**Background**
We sell eyewear through opticians and want to add a pair of classic aviator sunglasses: large tinted lenses in a thin, gold-coloured rim, with folding temples. Wearers use them daily in sweat, sun cream and sea air, from 0 to 40 °C, and often pull them off with one hand.

**Goals**
- 50,000 pairs a year, at a factory cost of €9 or less.
- Front no wider than 160 mm; whole pair no heavier than 32 g.
- Each lens shows at least 50 x 40 mm, in a rim no more than 1.5 mm wide.
- Temples 125 to 155 mm long, for heads 135 to 150 mm wide. The glasses stay on when the wearer looks straight down.
- Each temple opens at least 10° past straight and returns by itself. It stays open or folded unaided, for 10,000 foldings.
- No lasting set from 1 N up or down at a temple tip, or from 5 N on one lens with the other held.

**Constraints**
- Sun filter and impact strength to ISO 12312-1; nickel release within the legal limit.
- Opticians adjust the fit and change lenses with bench tools. Lenses edged with the standard 110 to 120° bevel, 0.5 mm high, should fit.
- Stock spares must fit: push-on tips for a 1.4 mm core, screw-on nose pads 13.5 x 7 mm, and spectacle screws M1.4 x 0.3 and M1 x 0.25.
- We are a frame maker with acetate milling, plastics moulding, presses, machining, wire forming, soldering, laser welding, polishing and plating. Suppliers offer castings, powder-metal parts, titanium work, etching, springs, lenses and hardware.

## Design

**What the brief loads**

1. **Three cases set the sizes.** A tip about 125 mm behind the hinge turns 1 N into 125 N·mm there, and 137 N·mm at the front. A 5 N push at a lens centre, 37.5 mm from the middle, bends whatever joins the lenses. A 10° spread moves the temple 15 mm at the ear, 85 mm back.

**A thin rim that still opens**

2. **Metal wire, not plastic.** A plastic rim at the full 1.5 mm, less a 0.5 mm groove, leaves a 1 mm wall. That is twice my steel wall, but at about 1/80 of the modulus it stretches some 40 times as far under the lens's pull. I use cold-drawn stainless 304, 1 mm wide and 2.2 mm deep, with a V groove 1.7 mm wide and 0.5 mm deep. Titanium would be lighter, but it costs more and needs shielded brazing; the cost aim rules it out.

3. **A split rim, closed by a screw.** To enter a closed rim, the lens would have to shrink 1.1 mm across to pass the lip. Instead, the rim splits at its outer side between two nickel silver lock halves. An M1.4 screw passes through the lower half and threads 2.6 mm into the upper. The wire ends stop 0.2 mm short of the split on each side, so the lock faces meet as the stop. Only the upper half is brazed to the end piece; the lower stands 0.5 mm clear and can move.

4. **A V groove, from a rim maker.** Our bender winds steel wire only with a square channel. In one 1.2 mm wide, a standard 115° bevel would touch only the lips and stop 0.12 mm short of the floor, so each replacement lens would need a special tongue. A rim maker therefore winds the rims, with a V groove. It opens at 120°, the widest standard angle, so narrower bevels reach its floor too. Our own lenses have a plain 115° bevel.

5. **Polycarbonate lenses, 1.8 mm thick.** Each has about 23 cm² of area and weighs about 5 g. Glass of that thickness weighs over 10 g, which would take the pair from 29 to about 40 g. The lens is 0.06 mm oversize all round. At 0 °C it shrinks about 0.025 mm more than the steel (48 x 10⁻⁶ x 26 mm x 20 K), so a lens and rim of nominal size keep some nip, and gain more at 40 °C.

**Joining two lenses**

6. **A 2 x 2 mm bridge.** The 5 N case gives 5 x 43 = 215 N·mm at the far end of the bar. Over a section modulus of 1.33 mm³ that is 161 MPa; a 1.5 mm bar would see 382 MPa, too much for nickel silver softened by brazing. Each foot is notched round the side and back of a rim, for about 6 mm² of braze.

7. **A brow bar 10 mm higher.** This 1.2 mm nickel silver wire shares the twist from a loaded temple. Flat scarfs at its ends give it a long braze on the rim tops.

**Temples that give and come back**

8. **A spring hinge, not a plain one.** With a plain hinge, a 1.2 x 2.4 mm steel temple must itself bend 15 mm. That takes about 4.5 N at the ear and puts 371 MPa into the soft end piece, which would take a set. A sprung hinge gives way instead.

9. **How it works.** A slider turns on the hinge screw and runs in a housing on the temple. The spring pushes the slider's heel back, which pulls the housing's nose onto two cam-shaped ears. The ears have flats 1.9 mm from the screw, one for open and one for folded, with a corner between them that lifts the nose 0.29 mm. Past that corner, the spring carries the temple home. Spreading levers the temple on the end piece's outer edge and draws the slider out 0.74 mm at 15°.

10. **The spring.** It has 0.4 mm wire, 2 mm outside diameter and 15 active coils, and is pressed from 10.5 to 8.5 mm. With G at 73 GPa its rate is 3.8 N/mm: 7.6 N open and 10.4 N at full spread, at about 930 MPa. Doubling the open force with this wire would raise that to about 1,600 MPa, so the light grip is still unsolved: more needs thicker wire in a longer pocket.

11. **The slider.** Its neck is 2.0 mm deep and 1.18 mm thick. The 125 N·mm gives 266 MPa over 0.47 mm³, so it is hardened stainless 420. The nickel silver ears run greased against the stainless 316 housing, since stainless on stainless tends to gall.

12. **Temples.** They are stainless 304, 1.2 mm thick, 4.4 mm high at the hinge and 2.4 mm behind. A 1.4 mm core takes the stock tip, and the ear bend is 45°. The tips drop level with the rims, so the open glasses stand on four points.

**Meeting the nose**

13. **Soft pad arms.** Nickel silver wire of 1 mm can be set with pliers. The bought pads rock 13° each way in their boxes to lie flat on the nose.

**Making 50,000 pairs**

- Rims: wound in arcs by a rim maker, from V-grooved wire.
- Pad arms: bent on our CNC wire bender, which asks for arcs and straight legs.
- Bridge and end pieces: progressive dies, each from one strip thickness.
- Brow bar: cut from wire, ends ground.
- Locks and knuckles: cut from bar, milled and drilled; upper locks and knuckles are tapped.
- Housings and sliders: metal injection moulded, so pockets open along the pull. Sliders are then drilled, hardened and ground.
- Temples: blanked, coined and trimmed from 1.5 mm strip, then tumbled and polished.
- Lenses: injection moulded, dyed and lacquered, with gate and parting on the hidden bevel.
- Springs: coiled with closed ends.
- Bought: screws, tips, pads and pad boxes.

**Assembly**

1. Braze the bridge and brow bar to the rims in a jig.
2. Screw each lock pair together with stop-off between the faces, and braze it on. Add end pieces, knuckles, pad arms and boxes.
3. Tumble, polish and plate the front in a gold colour, which covers the joints too.
4. Squeeze each spring into its slider and lay both in the housing. Draw them forward until the slider's tooth drops into its recess, then laser weld the temple over them; the spring stays cool.
5. Plate the temples with the slider's eye capped, then push on the warmed tips.
6. Fit lenses and rim screws, then pads.
7. Grease the cams and sliders, fit the temples and turn in the hinge screws.
8. True the frame.

**Check against the brief**

- Front width: met, 144 mm of 160. Mass: met, 29 g of 32.
- Visible lens: met, about 57 x 46 mm against 50 x 40.
- Rim width: met, 1 mm of 1.5 round the lens. The end piece covers the wider lock; the rim screw's head shows below it.
- Temple length: met, 139 mm from the screw, within 125 to 155.
- Head width: met for reach. The tips stand about 127 mm apart at the ears, so a 150 mm head needs about 8° of the 15° spread.
- Staying on face down: to be tested, and marginal. Grip is 7.6 x 3.1 / 85 = 0.28 N a side. Friction alone would need a coefficient of 0.5 to hold 29 g; the bent tips must do the rest, or the spring must grow.
- Spread: met, 15° against 10°, with spring return.
- Staying open and folded: met. A cam flat holds the temple open; past the corner, the spring holds it folded. The temples fold 84° and 81°, the second lying on the first. Starting to fold takes 7.6 x 0.7 = 5.3 N·mm, to unfold about 4.6; the temple's weight gives about 2.
- 10,000 foldings: to be tested. Cam pressure is high, an estimated 350 MPa, and relies on grease. Brazed-soft ears may need a harder alloy.
- 1 N at the tip: to be tested. The slider's neck sees 266 MPa, the temple's 1.4 mm core about 170 MPa (46 N·mm over 0.27 mm³) and the end piece's front leg about 80 MPa in shear, where brazed nickel silver may yield from 70: it must be thickened unless samples prove stronger. Hinge play also lets the tip wag an estimated 1.3 mm each way.
- 5 N on a lens: to be tested; 161 MPa in the bridge, which may yield from 125. The brow bar's share must be worked out, or the bridge thickened.
- Lens change and adjustment: met, with screwdriver and pliers, and warmth for the tips.
- Standard bevel: met. The V groove is as deep as the bevel is high, 0.5 mm, and takes 110 to 120°.
- Lens grip: a weak spot. Lenses are moulded to size, not edged to each rim, so an extreme pair may rattle and must be swapped at truing. Tolerances that keep the 0.06 mm nip are still to be set.
- Stock spares: met for 1.4 mm tips, 13.5 x 7 mm pads, and M1.4 x 0.3 and M1 x 0.25 screws.
- Filter, impact, nickel release and corrosion: to be tested. The plating over nickel silver must be specified first, and the bare 420 slider perhaps coated against salt.
- Cost: not costed against €9. Dies, moulded hinge parts, catalogue hardware and avoiding titanium serve it. The rim maker's price and capacity for 50,000 pairs a year are still to be asked.

design.py (build123d, millimetres) builds the pieces and their assembly, and ends with product, the parts list, where each made piece names the folder of its shop programs. Its other words: bodies: what moves as one, the first standing still; order: each copy with the way it comes from, and how far; show: about six seconds of the product at work; yearly: how many are made in a year; spec: the ratings, loads, sizes and flows of such a product.

FILE: design.py
"""Navigator sunglasses: brazed full-rim front, spring hinges and rocking nose pads.

Handed pieces are drawn for the wearer's right; the left one is the mirror image in its own XZ plane.
"""
from math import acos, atan2, cos, degrees, radians, sin, tan

from build123d import *


# Front
LENS_CENTRE = (37.5, 2, 24.6)
TILT, WRAP = 8, 6  # lean of the front and sweep of each lens
BASE_R, LENS_T = 130, 1.8  # base curve 4
BEVEL, GROOVE = 115, 120  # standard lens bevels run from 110 to 120 degrees; the rim's V groove takes them all
RIM_FACE = 1
RIM_DEPTH = 2.2
RIM_WALL = 0.5  # behind the groove's floor
LENS_NIP = 0.06  # oversize all round, by which the rim grips when the lock's faces meet
SPLIT_DROP = 0.7  # the rim's split below its outer corner
WIRE_SHORT = 0.2  # each wire end stops inside its lock half, so that the lock's faces meet as the stop
# Back of the rim, from the outer corner over the top: a corner's centre and radius, and the radius of the next side
CORNERS = [(23.9, 6.5, 6, 40), (14.9, 11.3, 10, 90), (-18.8, 11.5, 11, 55),
           (-9.8, -11.9, 12, 95), (11.2, -14.9, 10, 40), (16.3, -9.1, 12, 110)]
BROW_AT, BRIDGE_AT, ARM_AT = 51, 71.7, 85  # brazed seats, along the rim from the outer corner
BROW_D, BROW_L, BROW_SINK = 1.2, 54, 0.45
BRIDGE_H, BRIDGE_CROWN, BRIDGE_ARCH_R, BRIDGE_STEP, BRIDGE_HEEL, BRIDGE_R = 2, 3, 25, 5.5, 6.3, 0.6
BRIDGE_DEPTH, BRIDGE_PROUD, BRIDGE_LIP = 2, 1.2, 0.8  # its bar; how far it stands before and behind the rims
LOCK_W, LOCK_LIP, LOCK_R, UPPER_LOCK_H, LOWER_LOCK_H = 2.4, 0.9, 0.45, 2.6, 1.4
LOCK_CHEEK = 0.5  # beside the wire; the lower half has none in front, so no filler reaches it from the end piece
CRADLE_LEAN, CRADLE_SINK = 7, 0.13  # the groove's floor leans into the rim's corner, within a brazing gap
STRIP_T, STRIP_H, TOE_IN = 1.2, 4.4, 3.5
END_FRONT, END_R, END_SIDE, END_LAP, END_RISE = 3.7, 2.2, 11.5, 0.8, 0.7

# Spectacle screws: thread, pitch, length, head diameter, head height, length of the cone at the point
HINGE_SCREW = (1.4, 0.3, 3.6, 2.2, 0.5, 0.35)  # M1.4; its cone draws the eye into line, its head nips the ears
RIM_SCREW = (1.4, 0.3, 4, 2, 0.6, 0.1)  # M1.4
PAD_SCREW = (1, 0.25, 3.2, 1.7, 0.5, 0.1)  # M1
PIVOT_HOLE, LEAD_IN, M14_CLEAR, M1_CLEAR = 1.45, 0.15, 1.5, 1.1
PIVOT_SHANK = 1.8  # the hinge screw's plain length, on which the eye turns
SLOT_W, SLOT_DEPTH = 0.3, 0.3

# Spring hinge, about its screw: X runs back along the temple, Y outward
HINGE_H, HINGE_IN = 3, 1.9  # height, and the screw's distance from the strip
MITRE, EDGE_BREAK = 5, 0.3  # the end piece is square to the rim, the temple level
CAM_FLAT, CAM_R, KNUCKLE_FOOT, KNUCKLE_TOE = 1.9, 1.2, 4, 1.1
EYE_R, NECK_Y, EAR_GAP, LOWER_EAR, EYE_ROOM = 1.6, 1.2, 1.2, 1.2, 0.2
EAR_PLAY, SLIDE_PLAY = 0.02, 0.05
HOUSING_END, HOUSING_W, HOUSING_R, RAMP_FROM, RAMP_TO = 15.5, 3.2, 0.8, 5.5, 11.5
POCKET_W, POCKET_H, POCKET_END, NOSE_WALL, RECESS = 2.75, 2.1, 14.4, 0.8, 0.6
SLIDER_BACK, HEEL_L, SLIDER_R, SETBACK = 0.6, 1, 0.2, 0.15  # off the frame the slider rests SETBACK further in
SPRING_X, SPRING_Y = 4.6, 0.2
SPRING_D, SPRING_WIRE, SPRING_COILS, SPRING_FITTED, SPRING_FREE = 2, 0.4, 15, 8.5, 10.5
FOLD, SECOND_FOLD, SPREAD = 84.4, 80.8, 15  # the temple that folds second lies on the first
# Spread past open, the temple pivots on the end piece's outer edge and draws the slider out
TRAVEL = (HINGE_IN + STRIP_T) * sin(radians(SPREAD)) - CAM_FLAT * (1 - cos(radians(SPREAD)))
EYE_T = EAR_GAP - EAR_PLAY
KNUCKLE_H = HINGE_H / 2 + EAR_GAP / 2 + LOWER_EAR
POCKET_FLOOR, STOP_X = HINGE_IN - POCKET_W, CAM_FLAT + NOSE_WALL

# Temple, along its length from the strip's front end
# Bent strips are lists along their middle: a straight's length, or a bend's (radius, angle)
TEMPLE_PLAN = [59, (400, -3.5), 6, (20, -18), 45]
PLATE_L, SHANK_H, CORNER_R = 27.5, 2.4, 0.45
BAND_FROM, BAND_TO, BAND_T = 26, 58, 0.3  # raised on the outer face; it bridges the step behind the plate
CORE_D, TAPER_L, CORE_SHORT = 1.4, 5, 2  # the standard core for push-on temple tips
EAR_FROM, EAR_R, EAR_ANGLE = 85, 18, 45
TIP_FROM, TIP_T, TIP_EDGE_R = 77.5, 2.5, 0.8
TIP_H, PADDLE_H, TIP_BORE = 3.6, 5, 1.35

# Nose pad, about its screw: X runs to the nose, Y down the pad
PAD_PIVOT, PAD_LEAN, PAD_SPLAY = (13.3, -4, 22.8), 38, 22
PAD_L, PAD_W, PAD_T, PAD_EDGE_R, PAD_X = 13.5, 7, 2.4, 1.1, 3.2
INLAY_L, INLAY_W, INLAY_T = 8, 3.6, 1
STEM_W, STEM_T, STEM_EYE_R, STEM_HOLE, ROCK = 1.9, 1.55, 1.2, 1.15, 13
BOX_R, BOX_MOUTH, BOX_WALL = 1.8, 1.6, 0.45
BOX_GAP, BOX_NUT = 1.75, 1
ARM_D, ARM_R, ARM_FOOT, ARM_RISE, ARM_DROP = 1, 1.5, 2, 2.2, 2.8


def on_sphere(p):
    """A point of the flat lens shape, laid on the base curve so that circles stay circles."""
    return Vector(p.X, p.Y, p.length ** 2 / (2 * BASE_R)) / (1 + (p.length / (2 * BASE_R)) ** 2)


def rim_arcs():
    """The back of the rim: round corners and bowed sides, all tangent."""
    sides, arcs = [], []
    for (*a, r, bow), (*b, next_r, _) in zip(CORNERS, CORNERS[1:] + CORNERS[:1]):
        a, b = Vector(a), Vector(b)
        span, near, far = (b - a).length, bow - r, bow - next_r
        turn = degrees(acos((near ** 2 + span ** 2 - far ** 2) / (2 * near * span)))
        hub = a + (b - a).normalized().rotate(Axis.Z, turn) * near
        sides.append([hub + (p - hub).normalized() * bow for p in (a, (a + b) / 2, b)])
    for k, (x, y, r, _) in enumerate(CORNERS):
        hub, start, end = Vector(x, y), sides[k - 1][2], sides[k][0]
        arcs += [(start, hub + ((start + end) / 2 - hub).normalized() * r, end), sides[k]]
    return [Edge.make_three_point_arc(*map(on_sphere, points)) for points in arcs]


def across_rim(line, run=0):
    """The rim's cross-section at a distance along the line: X toward the lens, Y toward the eye."""
    at = line @ (run / line.length)
    heading = line % (run / line.length)
    return Plane(at, x_dir=(Vector(0, 0, BASE_R) - at).cross(heading), z_dir=heading)


def strip_line(plan):
    """The middle of a bent strip, from the origin along X."""
    at, heading, edges = Vector(), Vector(1, 0), []
    for step in plan:
        if isinstance(step, tuple):
            radius, angle = step
            chord = heading.rotate(Axis.Z, angle / 2) * 2 * radius * sin(radians(abs(angle) / 2))
            edges.append(Edge.make_tangent_arc(at, heading, at + chord))
        else:
            edges.append(Edge.make_line(at, at + heading * step))
        at, heading = edges[-1] @ 1, edges[-1] % 1
    return Wire(edges)


def across_temple(run):
    """The temple's cross-section at a distance from its front end: X through the strip, Y over its height."""
    flat, slope = TEMPLE_SIDE @ (run / TEMPLE_SIDE.length), TEMPLE_SIDE % (run / TEMPLE_SIDE.length)
    at, heading = TEMPLE_TOP @ (flat.X / TEMPLE_TOP.length), TEMPLE_TOP % (flat.X / TEMPLE_TOP.length)
    return Plane(at + UP * flat.Y, x_dir=UP.cross(heading), z_dir=heading * slope.X + UP * slope.Y)


def rim_seat(run):
    return Plane(LENS * across_rim(Wire(LENS_EDGE), run).location)


def left_hand(piece):
    return piece.mirror(Plane.XZ)


def left(place):
    """The same place on the other side of the nose."""
    plane = Plane(place)
    return Plane(*(Vector(-v.X, v.Y, v.Z) for v in (plane.origin, plane.x_dir, plane.z_dir))).location


# Places of the pieces on the right side
UP = Vector(0, 0, 1)
LENS = Pos(LENS_CENTRE) * Rot(X=-TILT) * Rot(Z=-WRAP) * Plane.XZ.location
LENS_EDGE = rim_arcs()
OUTER_SIDE = LENS_EDGE[-1]
RIM_LINE = [OUTER_SIDE.trim(1 - (SPLIT_DROP - WIRE_SHORT) / OUTER_SIDE.length, 1), *LENS_EDGE[:-1],
            OUTER_SIDE.trim(0, 1 - (SPLIT_DROP + WIRE_SHORT) / OUTER_SIDE.length)]
LOCK_SEAT, BROW_SEAT, BRIDGE_SEAT, ARM_SEAT = map(rim_seat, (0, BROW_AT, BRIDGE_AT, ARM_AT))

BROW = Pos(0, BROW_SEAT.origin.Y, BROW_SEAT.origin.Z + BROW_D / 2 - BROW_SINK)
SCARF = degrees(atan2(-BROW_SEAT.z_dir.Z, -BROW_SEAT.z_dir.X))
SCARF_END_Z = BROW_SINK - BROW_D / 2 + (BROW_L / 2 - BROW_SEAT.origin.X) * tan(radians(SCARF))

# The bridge's arch ends where its feet are square to the rims
BRIDGE_LEAN = degrees(atan2(-BRIDGE_SEAT.z_dir.Y, -BRIDGE_SEAT.z_dir.Z))
BRIDGE_ARCH = atan2(-BRIDGE_SEAT.z_dir.X, -BRIDGE_SEAT.z_dir.Z)
BRIDGE_HALF = [BRIDGE_CROWN / 2, (BRIDGE_ARCH_R, -degrees(BRIDGE_ARCH)), BRIDGE_HEEL]
BRIDGE_KNEE = BRIDGE_CROWN / 2 + BRIDGE_ARCH_R * tan(BRIDGE_ARCH / 2)
BRIDGE_RISE = (BRIDGE_SEAT.origin.X - BRIDGE_KNEE) * tan(BRIDGE_ARCH)
BRIDGE_FOOT = Pos(X=BRIDGE_KNEE) * Rot(Y=degrees(BRIDGE_ARCH)) * Pos(X=-BRIDGE_KNEE)
BRIDGE = Pos(0, BRIDGE_SEAT.origin.Y, BRIDGE_SEAT.origin.Z) * Rot(X=-BRIDGE_LEAN) * Pos(Z=BRIDGE_RISE)

# The lock, about the back of the wire at the split: X outward, Y forward, Z up the wire
LOCK = LOCK_SEAT.location * Rot(Z=180) * Pos(Z=-SPLIT_DROP)
CRADLE = Pos(X=CRADLE_SINK) * Rot(Y=-CRADLE_LEAN)
LOWER_LOCK = LOCK * Pos(Z=-LOWER_LOCK_H / 2)
END_BEND = degrees(atan2(LOCK_SEAT.x_dir.Y, -LOCK_SEAT.x_dir.X)) - 90 - TOE_IN
END_PLAN = [END_FRONT, (END_R, END_BEND), END_SIDE]
END_PIECE = LOCK * Pos(-END_LAP, (RIM_DEPTH + STRIP_T) / 2 + LOCK_CHEEK, END_RISE)
TEMPLE = END_PIECE * Pos(strip_line(END_PLAN) @ 1) * Rot(Z=END_BEND) * Rot(Y=MITRE)
HINGE = TEMPLE * Pos(-CAM_FLAT, -HINGE_IN - STRIP_T / 2)

# The paddles drop as far as the rims do, so that the open frame stands on four points
EAR_DROP = TEMPLE.position.Z - PADDLE_H / 2 - EAR_R * (1 - cos(radians(EAR_ANGLE)))
TEMPLE_SIDE = strip_line([EAR_FROM, (EAR_R, -EAR_ANGLE), EAR_DROP / sin(radians(EAR_ANGLE))])
TEMPLE_TOP = strip_line(TEMPLE_PLAN)

PAD = Pos(PAD_PIVOT) * Plane.XZ.location * Rot(Z=180 + PAD_LEAN) * Rot(Y=-PAD_SPLAY)


def make_rim():
    """An open loop of grooved wire, which the rim screw draws shut round the lens."""
    flare = RIM_FACE * tan(radians(GROOVE / 2))  # the V is cut on past the lips
    with BuildPart() as rim:
        for arc in RIM_LINE:
            with BuildSketch(across_rim(arc)):
                Rectangle(RIM_FACE, RIM_DEPTH, align=(Align.MIN, Align.CENTER))
                Polygon((RIM_WALL, 0), (RIM_WALL + RIM_FACE, -flare), (RIM_WALL + RIM_FACE, flare), align=None,
                        mode=Mode.SUBTRACT)
            revolve(axis=Axis(arc.arc_center, arc.normal()), revolution_arc=degrees(arc.length / arc.radius))
    return rim.part


def make_lens():
    edge = RIM_WALL - LENS_NIP
    half = [(-RIM_FACE, LENS_T), (edge + LENS_T / tan(radians(BEVEL / 2)), LENS_T)]
    with BuildPart() as lens:
        with Locations(Pos(Z=BASE_R) * Rot(X=90)):
            Sphere(BASE_R + LENS_T / 2)
            Sphere(BASE_R - LENS_T / 2, mode=Mode.SUBTRACT)
        for arc in reversed(LENS_EDGE):  # the bevel parts the lens from its sphere
            with BuildSketch(across_rim(arc)):
                Polygon(*[(x, -y) for x, y in half], (edge, 0), *half[::-1], align=None)
            revolve(axis=Axis(arc.arc_center, arc.normal()), revolution_arc=degrees(arc.length / arc.radius),
                    mode=Mode.SUBTRACT)
    return lens.solids().sort_by(SortBy.VOLUME)[0]


def make_brow_bar():
    with BuildPart() as bar:
        Cylinder(BROW_D / 2, BROW_L, rotation=(0, 90, 0))
        for side in (1, -1):
            split(bisect_by=Plane(Pos(side * BROW_L / 2, 0, SCARF_END_Z) * Rot(Y=-side * SCARF)))
    return bar.part


def bridge_plan():
    """The bar and its two feet, each notched to lie on the side and the back of a rim."""
    foot = Plane(BRIDGE * BRIDGE_FOOT)
    front, corner, lip, heel = (tuple(foot.to_local_coords(BRIDGE_SEAT.from_local_coords(p)))[:2] for p in (
        (0, -RIM_DEPTH / 2), (0, RIM_DEPTH / 2), (RIM_FACE, RIM_DEPTH / 2), (RIM_FACE, RIM_DEPTH / 2 + BRIDGE_LIP)))
    face = front[1] + BRIDGE_PROUD
    with BuildSketch() as plan:
        Polygon((0, face), (0, face - BRIDGE_DEPTH), (BRIDGE_STEP, face - BRIDGE_DEPTH), (BRIDGE_HEEL, heel[1]), heel, lip,
                corner, front, (front[0], face), align=None)
        fillet(plan.vertices().filter_by_position(Axis.X, BRIDGE_DEPTH, BRIDGE_HEEL + BRIDGE_R), BRIDGE_R)
        fillet(plan.vertices().sort_by_distance((front[0], face))[0], BRIDGE_DEPTH / 2)
        mirror(about=Plane.YZ)
    return plan.sketch


def make_bridge():
    with BuildPart() as bridge:
        with BuildSketch(Plane.YZ):
            Rectangle(3 * BRIDGE_DEPTH, BRIDGE_H)
        sweep(path=Plane.XZ * strip_line(BRIDGE_HALF))
        extrude(BRIDGE_FOOT * bridge_plan(), amount=BRIDGE_H, both=True, mode=Mode.INTERSECT)
        mirror(about=Plane.YZ)
    return bridge.part


def make_upper_lock():
    """Its groove cradles the wire on three sides."""
    with BuildPart() as lock:
        with BuildSketch(), Locations(((LOCK_W - LOCK_LIP) / 2, 0)):
            RectangleRounded(LOCK_W + LOCK_LIP, RIM_DEPTH + 2 * LOCK_CHEEK, LOCK_R)
        extrude(amount=UPPER_LOCK_H)
        with Locations(CRADLE):
            Box(LOCK_W, RIM_DEPTH, 3 * UPPER_LOCK_H, align=(Align.MAX, Align.CENTER, Align.CENTER), mode=Mode.SUBTRACT)
        with Locations((LOCK_W / 2, 0)):
            Hole(RIM_SCREW[0] / 2)
    return lock.part


def make_lower_lock():
    """Rebated to the side and the back of the wire. The screw draws it up against the upper half."""
    with BuildPart() as lock:
        with BuildSketch(), Locations(((LOCK_W - LOCK_LIP) / 2, -LOCK_CHEEK / 2)):
            RectangleRounded(LOCK_W + LOCK_LIP, RIM_DEPTH + LOCK_CHEEK, LOCK_R)
        extrude(amount=LOWER_LOCK_H / 2, both=True)
        Box(LOCK_LIP, RIM_DEPTH, LOWER_LOCK_H, align=(Align.MAX, Align.CENTER, Align.CENTER), mode=Mode.SUBTRACT)
        with Locations((LOCK_W / 2, 0)):
            Hole(M14_CLEAR / 2)
    return lock.part


def make_end_piece():
    with BuildPart() as end_piece:
        with BuildSketch(Plane.YZ):
            Rectangle(STRIP_T, STRIP_H)
        sweep(path=strip_line(END_PLAN))
    return end_piece.part


def knuckle_profile():
    with BuildSketch() as profile:
        Polygon((CAM_FLAT, -CAM_FLAT), (CAM_FLAT, HINGE_IN), (-KNUCKLE_FOOT, HINGE_IN),
                (-KNUCKLE_FOOT, HINGE_IN - KNUCKLE_TOE), (-CAM_FLAT, -CAM_FLAT), align=None)
        fillet(profile.vertices().group_by(Axis.Y)[0], CAM_R)
        fillet(profile.vertices().sort_by_distance((CAM_FLAT, HINGE_IN))[0], EDGE_BREAK)
    return profile.sketch


def make_knuckle():
    """Two ears on a foot. Each ear is a cam with one flat for open and one for folded."""
    with BuildPart() as knuckle:
        extrude(Pos(Z=HINGE_H / 2) * knuckle_profile(), amount=KNUCKLE_H, dir=-UP)
        with Locations((CAM_FLAT, HINGE_IN)):
            Box(CAM_FLAT + EYE_R + EYE_ROOM, CAM_FLAT + HINGE_IN, EAR_GAP, align=(Align.MAX, Align.MAX, Align.CENTER),
                mode=Mode.SUBTRACT)
        Hole(HINGE_SCREW[0] / 2)  # the lower ear is tapped
        with Locations((0, 0, HINGE_H / 2)):
            Hole(PIVOT_HOLE / 2, HINGE_H / 2)
    return knuckle.part


def housing_room():
    """The slot in the nose, the recess for the slider's tooth, and the pocket for the spring and the heel."""
    with BuildPart(mode=Mode.PRIVATE) as room:
        for start, end, depth, height in ((CAM_FLAT, STOP_X, POCKET_W, EYE_T + SLIDE_PLAY),
                                          (STOP_X, SPRING_X, POCKET_W + RECESS, EYE_T + SLIDE_PLAY),
                                          (SPRING_X, POCKET_END, POCKET_W, POCKET_H)):
            with Locations((start, HINGE_IN)):
                Box(end - start, depth, height, align=(Align.MIN, Align.MAX, Align.CENTER))
    return room.part


def make_housing():
    """The spring's box. Its nose rides on both cams; the temple closes its open side."""
    inner = HINGE_IN - HOUSING_W
    with BuildPart() as housing:
        with BuildSketch() as plan:
            with BuildLine():
                Polyline((RAMP_TO, inner), (HOUSING_END, inner), (HOUSING_END, HINGE_IN), (CAM_FLAT, HINGE_IN),
                         (CAM_FLAT, -CAM_FLAT), (RAMP_FROM, -CAM_FLAT))
                Spline((RAMP_FROM, -CAM_FLAT), (RAMP_TO, inner), tangents=[(1, 0), (1, 0)])
            make_face()
            fillet(plan.vertices().sort_by_distance((CAM_FLAT, HINGE_IN))[0], EDGE_BREAK)
        extrude(amount=HINGE_H / 2, both=True)
        fillet(housing.edges().group_by(Axis.X)[-1].sort_by(Axis.Y)[:-1], HOUSING_R)
        add(housing_room(), mode=Mode.SUBTRACT)
    return housing.part


def make_slider(stock=0):
    """Its eye turns on the hinge screw; the spring pushes its heel back and so holds the housing on the cams.

    Its back covers the spring, and its tooth ends the travel both ways. With stock, it is the moulded blank.
    """
    inner, outer, heel = POCKET_FLOOR + SLIDE_PLAY / 2, HINGE_IN - SLIDE_PLAY / 2, SPRING_X + SPRING_FITTED
    tooth, shoulder, back = STOP_X + TRAVEL, SPRING_X - SETBACK, outer - SLIDER_BACK
    with BuildPart() as slider:
        with BuildSketch() as plan:
            Polygon((0, inner), (tooth, inner), (tooth, inner - RECESS), (shoulder, inner - RECESS), (shoulder, back),
                    (heel, back), (heel, outer), (STOP_X, outer), (STOP_X, NECK_Y), (0, NECK_Y), align=None)
            fillet([plan.vertices().sort_by_distance(p)[0] for p in ((shoulder, back), (STOP_X, NECK_Y))], SLIDER_R)
            Circle(EYE_R)
        extrude(amount=EYE_T / 2 + stock, both=True)
        with Locations((heel, inner)):
            Box(HEEL_L, outer - inner, POCKET_H - SLIDE_PLAY + 2 * stock, align=(Align.MIN, Align.MIN, Align.CENTER))
        if not stock:
            Hole(PIVOT_HOLE / 2)
            chamfer(slider.edges(Select.LAST).filter_by(GeomType.CIRCLE), LEAD_IN)
    return slider.part


def make_spring():
    with BuildPart() as spring:
        with BuildSketch():
            Circle(SPRING_D / 2)
            Circle(SPRING_D / 2 - SPRING_WIRE, mode=Mode.SUBTRACT)
        extrude(amount=SPRING_FITTED)
    return spring.part


def temple_sections(start, end, count=24):
    return [across_temple(start + (end - start) * k / count) for k in range(count + 1)]


def temple_front():
    """Side view as far as the tip: mitred hinge plate with a step below, and the shank."""
    shank = [(PLATE_L, SHANK_H / 2), (TIP_FROM, SHANK_H / 2)]
    mitre = STRIP_H / 2 * tan(radians(MITRE))
    with BuildSketch() as side:
        Polygon((-mitre, STRIP_H / 2), (mitre, -STRIP_H / 2), (PLATE_L, -STRIP_H / 2), *[(x, -y) for x, y in shank],
                *shank[::-1], align=None)
        fillet(side.vertices().group_by(Axis.X)[2].sort_by(Axis.Y)[:2], CORNER_R)
    return side.sketch


def temple_core(d):
    with BuildPart(mode=Mode.PRIVATE) as core:
        for plane in temple_sections(TIP_FROM, TEMPLE_SIDE.length - CORE_SHORT):
            with BuildSketch(plane):
                Circle(d / 2)
        loft()
    return core.part


def make_temple():
    with BuildPart() as temple:
        with BuildSketch(Plane.YZ.offset(-STRIP_T)):
            Rectangle(STRIP_T, 2 * STRIP_H)
        sweep(path=Pos(X=-STRIP_T) * strip_line([STRIP_T, *TEMPLE_PLAN]))
        extrude(Plane.XZ * temple_front(), amount=PLATE_L, both=True, mode=Mode.INTERSECT)
        taper = across_temple(TIP_FROM - TAPER_L)
        split(bisect_by=taper, keep=Keep.BOTTOM)
        with BuildSketch(taper):
            Rectangle(STRIP_T, SHANK_H)
        with BuildSketch(across_temple(TIP_FROM)), Locations(Rot(Z=45)):
            Circle(CORE_D / 2)
        loft()
        add(temple_core(CORE_D))
        with BuildSketch(), Locations(((BAND_FROM + BAND_TO) / 2, BAND_T)):
            RectangleRounded(BAND_TO - BAND_FROM, STRIP_T, CORNER_R)
        extrude(amount=SHANK_H / 2, both=True)
    return temple.part

def make_tip():
    """A straight push-on sleeve, drawn as it lies on the temple's core."""
    # It is warmed and pushed round the ear bend, where a frame shop bends tip and core together
    planes = temple_sections(TIP_FROM, TEMPLE_SIDE.length)
    with BuildPart() as tip:
        for k, plane in enumerate(planes):
            with BuildSketch(plane):
                RectangleRounded(TIP_T, TIP_H + (PADDLE_H - TIP_H) * (k / (len(planes) - 1)) ** 2, TIP_EDGE_R)
        loft()
        with BuildSketch(planes[-1]):  # the paddle's round end
            RectangleRounded(TIP_T, PADDLE_H, TIP_EDGE_R)
            split(bisect_by=Plane.ZX)
        revolve(axis=Axis(planes[-1].origin, planes[-1].x_dir), revolution_arc=180)
        add(temple_core(TIP_BORE), mode=Mode.SUBTRACT)
    return tip.part


def pad_arm_line():
    """A gooseneck: up the back of the rim, rearward, and down onto the pad box."""
    foot = [Plane(PAD).to_local_coords(ARM_SEAT.from_local_coords((RIM_FACE / 2, (RIM_DEPTH + ARM_D) / 2, run)))
            for run in (ARM_FOOT, -ARM_RISE)]
    with BuildLine(mode=Mode.PRIVATE) as line:
        FilletPolyline(*foot, (ARM_D / 2, -BOX_R - ARM_DROP, 0), (ARM_D / 2, -BOX_R, 0), radius=ARM_R)
    return line.wire()


def make_pad_arm():
    line = pad_arm_line()
    with BuildPart() as arm:
        with BuildSketch(Plane(line @ 0, z_dir=line % 0)):
            Circle(ARM_D / 2)
        sweep(path=line)
    return arm.part


def make_pad_box():
    with BuildPart() as box:
        for radius, below, above, mode in ((BOX_R, BOX_NUT, BOX_WALL, Mode.ADD), (BOX_R - BOX_WALL, 0, 0, Mode.SUBTRACT)):
            with BuildSketch(Plane.XY.offset(-BOX_GAP / 2 - below)):
                Circle(radius)
                split(bisect_by=Plane.YZ, keep=Keep.BOTTOM)
                Rectangle(BOX_MOUTH, 2 * radius, align=(Align.MIN, Align.CENTER))
            extrude(amount=below + BOX_GAP + above, mode=mode)
        Hole(PAD_SCREW[0] / 2)  # the thick wall is tapped
        with Locations((0, 0, BOX_GAP / 2 + BOX_WALL)):
            Hole(M1_CLEAR / 2, BOX_GAP)
    return box.part


def make_pad_core():
    with BuildPart() as core:
        with BuildSketch():
            Circle(STEM_EYE_R)
            Rectangle(PAD_X, STEM_W, align=(Align.MIN, Align.CENTER))
            Circle(STEM_HOLE / 2, mode=Mode.SUBTRACT)
        extrude(amount=STEM_T / 2, both=True)
        with BuildSketch(Plane.YZ.offset(PAD_X)):
            SlotOverall(INLAY_L, INLAY_W)
        extrude(amount=INLAY_T / 2, both=True)
    return core.part


def make_nose_pad():
    with BuildPart() as pad:
        with BuildSketch(Plane.YZ.offset(PAD_X)):
            Ellipse(PAD_L / 2, PAD_W / 2)
        extrude(amount=PAD_T / 2, both=True)
        fillet(pad.edges().filter_by(GeomType.ELLIPSE), PAD_EDGE_R)
        add(make_pad_core(), mode=Mode.SUBTRACT)
    return pad.part


def make_screw(d, pitch, length, head_d, head_h, cone):
    with BuildPart() as screw:
        Cylinder(head_d / 2, head_h, align=(Align.CENTER, Align.CENTER, Align.MIN))
        fillet(screw.edges().sort_by(Axis.Z)[-1], head_h / 2)
        Cylinder(d / 2, length, align=(Align.CENTER, Align.CENTER, Align.MAX))
        chamfer(screw.edges().sort_by(Axis.Z)[0], cone)
        with Locations((0, 0, head_h)):
            Box(2 * head_d, SLOT_W, 2 * SLOT_DEPTH, mode=Mode.SUBTRACT)
    return screw.part


def pair(place, piece, turned_over=False):
    """One piece on both sides, the right copy first."""
    return [place * piece, left(place) * Rot(X=180 * turned_over) * piece]


if __name__ == "__main__":
    rim, lens, knuckle = make_rim(), make_lens(), make_knuckle()
    temple, tip, pad_arm = make_temple(), make_tip(), make_pad_arm()
    assembly = Compound(children=[
        LENS * rim,  # Right rim-1
        left(LENS) * left_hand(rim),  # Left rim-1
        LENS * lens,  # Right lens-1
        left(LENS) * left_hand(lens),  # Left lens-1
        BRIDGE * make_bridge(),  # Bridge-1
        BROW * make_brow_bar(),  # Brow bar-1
        *pair(LOCK, make_upper_lock()),  # Upper lock
        *pair(LOWER_LOCK, make_lower_lock(), turned_over=True),  # Lower lock
        *pair(LOCK * Pos(LOCK_W / 2, 0, -LOWER_LOCK_H) * Rot(X=180), make_screw(*RIM_SCREW)),  # Rim screw
        *pair(END_PIECE, make_end_piece(), turned_over=True),  # End piece
        HINGE * knuckle,  # Right knuckle-1
        left(HINGE) * left_hand(knuckle),  # Left knuckle-1
        *pair(HINGE * Pos(Z=HINGE_H / 2), make_screw(*HINGE_SCREW)),  # Hinge screw
        *pair(HINGE, make_slider(), turned_over=True),  # Slider
        *pair(HINGE * Pos(SPRING_X, SPRING_Y) * Rot(Y=90), make_spring()),  # Spring
        *pair(HINGE, make_housing(), turned_over=True),  # Housing
        TEMPLE * temple,  # Right temple-1
        left(TEMPLE) * left_hand(temple),  # Left temple-1
        TEMPLE * tip,  # Right tip-1
        left(TEMPLE) * left_hand(tip),  # Left tip-1
        PAD * pad_arm,  # Right pad arm-1
        left(PAD) * left_hand(pad_arm),  # Left pad arm-1
        *pair(PAD, make_pad_box()),  # Pad box
        *pair(PAD, make_pad_core()),  # Pad core
        *pair(PAD, make_nose_pad()),  # Nose pad
        *pair(PAD * Pos(Z=BOX_GAP / 2 + BOX_WALL), make_screw(*PAD_SCREW)),  # Pad screw
    ])


def made(material, finish, *names, **more):
    return {name: {"folder": name.lower().replace(" ", "_"), "material": material, "finish": finish, **more}
            for name in names}


def bought_screw(kind, finish, d, pitch, length, head_d, head_h, cone, shank=0):
    return {"bought": f"{kind} M{d} x {length}, head {head_d} x {head_h}, with locking patch",
            "material": "stainless steel 304", "finish": finish,
            "threads": [{"male": True, "d": d, "pitch": pitch, "from": [0, 0, -shank], "to": [0, 0, -length]}]}


def one_side(side, n, lock, hinge, pad, out):
    """Bodies, joins, joints and steps of one side; out is +1 on the right and -1 on the left."""
    rim, lens, knuckle, temple, tip, arm = (
        f"{side.title()} {name}-1" for name in ("rim", "lens", "knuckle", "temple", "tip", "pad arm"))
    upper, lower, end, housing, slider, spring, box, core, cushion = (
        f"{name}-{n}" for name in ("Upper lock", "Lower lock", "End piece", "Housing", "Slider", "Spring",
                                   "Pad box", "Pad core", "Nose pad"))
    outward = hinge.y_dir * out

    def put(copy, way, travel=10):
        return {"put": [copy], "from": way, "travel": travel}

    def spring_end(x):
        return hinge.from_local_coords((x, SPRING_Y * out))

    # Hard soldered with silver filler in jigs, joint by joint, before plating
    brazed = [("Bridge-1", rim), ("Brow bar-1", rim), (upper, rim), (lower, rim), (end, upper), (knuckle, end),
              (arm, rim), (box, arm)]
    return {
        "bodies": [(f"{side} slider", [slider]), (f"{side} temple", [temple, housing, spring, tip]),
                   (f"{side} pad", [core, cushion])],
        "joins": [*([a, b, "solder"] for a, b in brazed),
                  [housing, temple, "weld"],  # laser spots, which leave the spring cool and the pocket free of filler
                  [lens, rim, "clamp"],  # the rim screw crosses the split through the two lock halves
                  [tip, temple, "press"]],
        "joints": [
            {"name": f"{side} fold", "type": "hinge", "on": "front", "moves": f"{side} slider",
             "at": hinge.origin, "axis": [0, 0, -out], "range": [-SPREAD, FOLD], "holds_by": [housing, knuckle]},
            {"name": f"{side} give", "type": "slide", "on": f"{side} slider", "moves": f"{side} temple",
             "at": spring_end(SPRING_X), "axis": hinge.x_dir, "range": [0, TRAVEL]},
            {"name": f"{side} rock", "type": "hinge", "on": "front", "moves": f"{side} pad",
             "at": pad.origin, "axis": pad.z_dir * out, "range": [-ROCK, ROCK], "holds_by": "load"}],  # loose until the nose sets it
        "followers": [{"joint": f"{side} give", "between": [housing, knuckle, end], "toward": -1}],
        "stops": [{"joint": f"{side} fold", "at": -SPREAD, "between": [temple, end]},  # with the slider right out
                  {"joint": f"{side} give", "at": TRAVEL, "between": [slider, housing]},
                  {"joint": f"{side} fold", "at": FOLD, "between": [tip, "Left rim-1" if out > 0 else "Right rim-1"]},
                  *({"joint": f"{side} rock", "at": at, "between": [core, box]} for at in (-ROCK, ROCK))],
        "springs": [{"copy": spring, "from": [f"{side} temple", spring_end(SPRING_X)],
                     "to": [f"{side} slider", spring_end(SPRING_X + SPRING_FITTED)]}],
        "brazing": [
            # The lock goes on as one block: its halves are in line on a jig screw, with stop-off between them
            {"group": f"{side} lock", "steps": [{"put": [upper]}, put(lower, -lock.z_dir)]},
            put(f"@{side} lock", lock.x_dir), put(end, [0, 1, 0], 20), put(knuckle, -outward),
            put(arm, [0, -1, 0]), put(box, pad.y_dir * out)],
        "fitting": [
            # The rim is sprung 3.5 mm open at its split, and the lens's edge is tucked under the lock
            {"put": [lens], "path": [lock.x_dir * (RIM_WALL - RIM_FACE), [0, 20, 0]]},
            put(f"Rim screw-{n}", -lock.z_dir),
            {"put": [core, cushion], "from": pad.x_dir, "travel": 4}, put(f"Pad screw-{n}", pad.z_dir),
            # The spring is squeezed in between heel and tooth; the pair is laid in and drawn forward until the tooth drops
            {"group": f"{side} sprung slider", "steps": [{"put": [slider]}, put(spring, -outward)]},
            {"group": f"{side} temple", "steps": [
                {"put": [housing]}, put(f"@{side} sprung slider", outward), put(temple, outward),
                {"put": [tip], "along": temple}]},
            # Cams and slider are greased
            put(f"@{side} temple", hinge.x_dir), put(f"Hinge screw-{n}", hinge.z_dir)]}


RIGHT = one_side("right", 1, Plane(LOCK), Plane(HINGE), Plane(PAD), 1)
LEFT = one_side("left", 2, Plane(left(LOCK)), Plane(left(HINGE)), Plane(left(PAD)), -1)
BOTH = {key: RIGHT[key] + LEFT[key] for key in RIGHT}

product = {
    "name": "Aviator sunglasses",
    "yearly": 50000,
    "pieces": {
        # An open loop of cold-drawn wire, which keeps its temper in silver brazing and springs over the bevel
        **made("stainless steel 304", "gold", "Right rim", "Left rim", flexible=True),
        **made("nickel silver", "gold", "Bridge", "Brow bar", "Upper lock", "Lower lock", "End piece",
               "Right knuckle", "Left knuckle", "Right pad arm", "Left pad arm"),
        **made("stainless steel 316", "gold", "Housing"),
        **made("stainless steel 420", "stainless steel", "Slider"),  # hardened
        **made("stainless steel 304", "gold", "Right temple", "Left temple"),
        **made("stainless spring steel 301", "stainless steel", "Spring"),
        **made("PC", "#24503a clear", "Right lens", "Left lens"),
        **{f"{side} tip": {"bought": f"push-on temple tip for a {CORE_D} core, {side.lower()}",
                           "material": "acetate", "finish": "black plastic"} for side in ("Right", "Left")},
        **{name: {"bought": f"screw-on nose pad {PAD_L} x {PAD_W}", "material": material, "finish": "clear"}
           for name, material in (("Nose pad", "silicone"), ("Pad core", "PC"))},
        "Pad box": {"bought": f"solder-on pad box, tapped M{PAD_SCREW[0]}", "material": "nickel silver", "finish": "gold",
                    "threads": [{"male": False, "d": PAD_SCREW[0], "pitch": PAD_SCREW[1],
                                 "from": [0, 0, -BOX_GAP / 2], "to": [0, 0, -BOX_GAP / 2 - BOX_NUT]}]},
        "Rim screw": bought_screw("slotted spectacle screw", "gold", *RIM_SCREW),
        "Hinge screw": bought_screw("slotted cone-point spectacle screw", "gold", *HINGE_SCREW, PIVOT_SHANK),
        "Pad screw": bought_screw("slotted spectacle screw", "stainless steel", *PAD_SCREW),
    },
    "bodies": {"front": ["Right rim-1", "Left rim-1"], **dict(BOTH["bodies"])},
    **{key: BOTH[key] for key in ("joins", "joints", "followers", "stops", "springs")},
    "order": [{"put": ["Right rim-1"]}, {"put": ["Bridge-1"], "from": [0, -1, 0], "travel": 15},
              {"put": ["Left rim-1"], "from": [0, 1, 0], "travel": 15}, {"put": ["Brow bar-1"], "from": UP, "travel": 10},
              *BOTH["brazing"], *BOTH["fitting"]],
    "show": [{"move": {"left fold": FOLD}, "seconds": 1.2},
             {"move": {"right fold": SECOND_FOLD}, "seconds": 1.2},
             {"move": {"right fold": 0}, "seconds": 1},
             {"move": {"left fold": 0}, "seconds": 1},
             {"move": {"right fold": -SPREAD, "left fold": -SPREAD, "right rock": 8, "left rock": 8}, "seconds": 0.9},
             {"move": {"right fold": 0, "left fold": 0, "right rock": 0, "left rock": 0}, "seconds": 0.7}],
    "spec": {"size": [144, None, 48], "grams": 29},
}
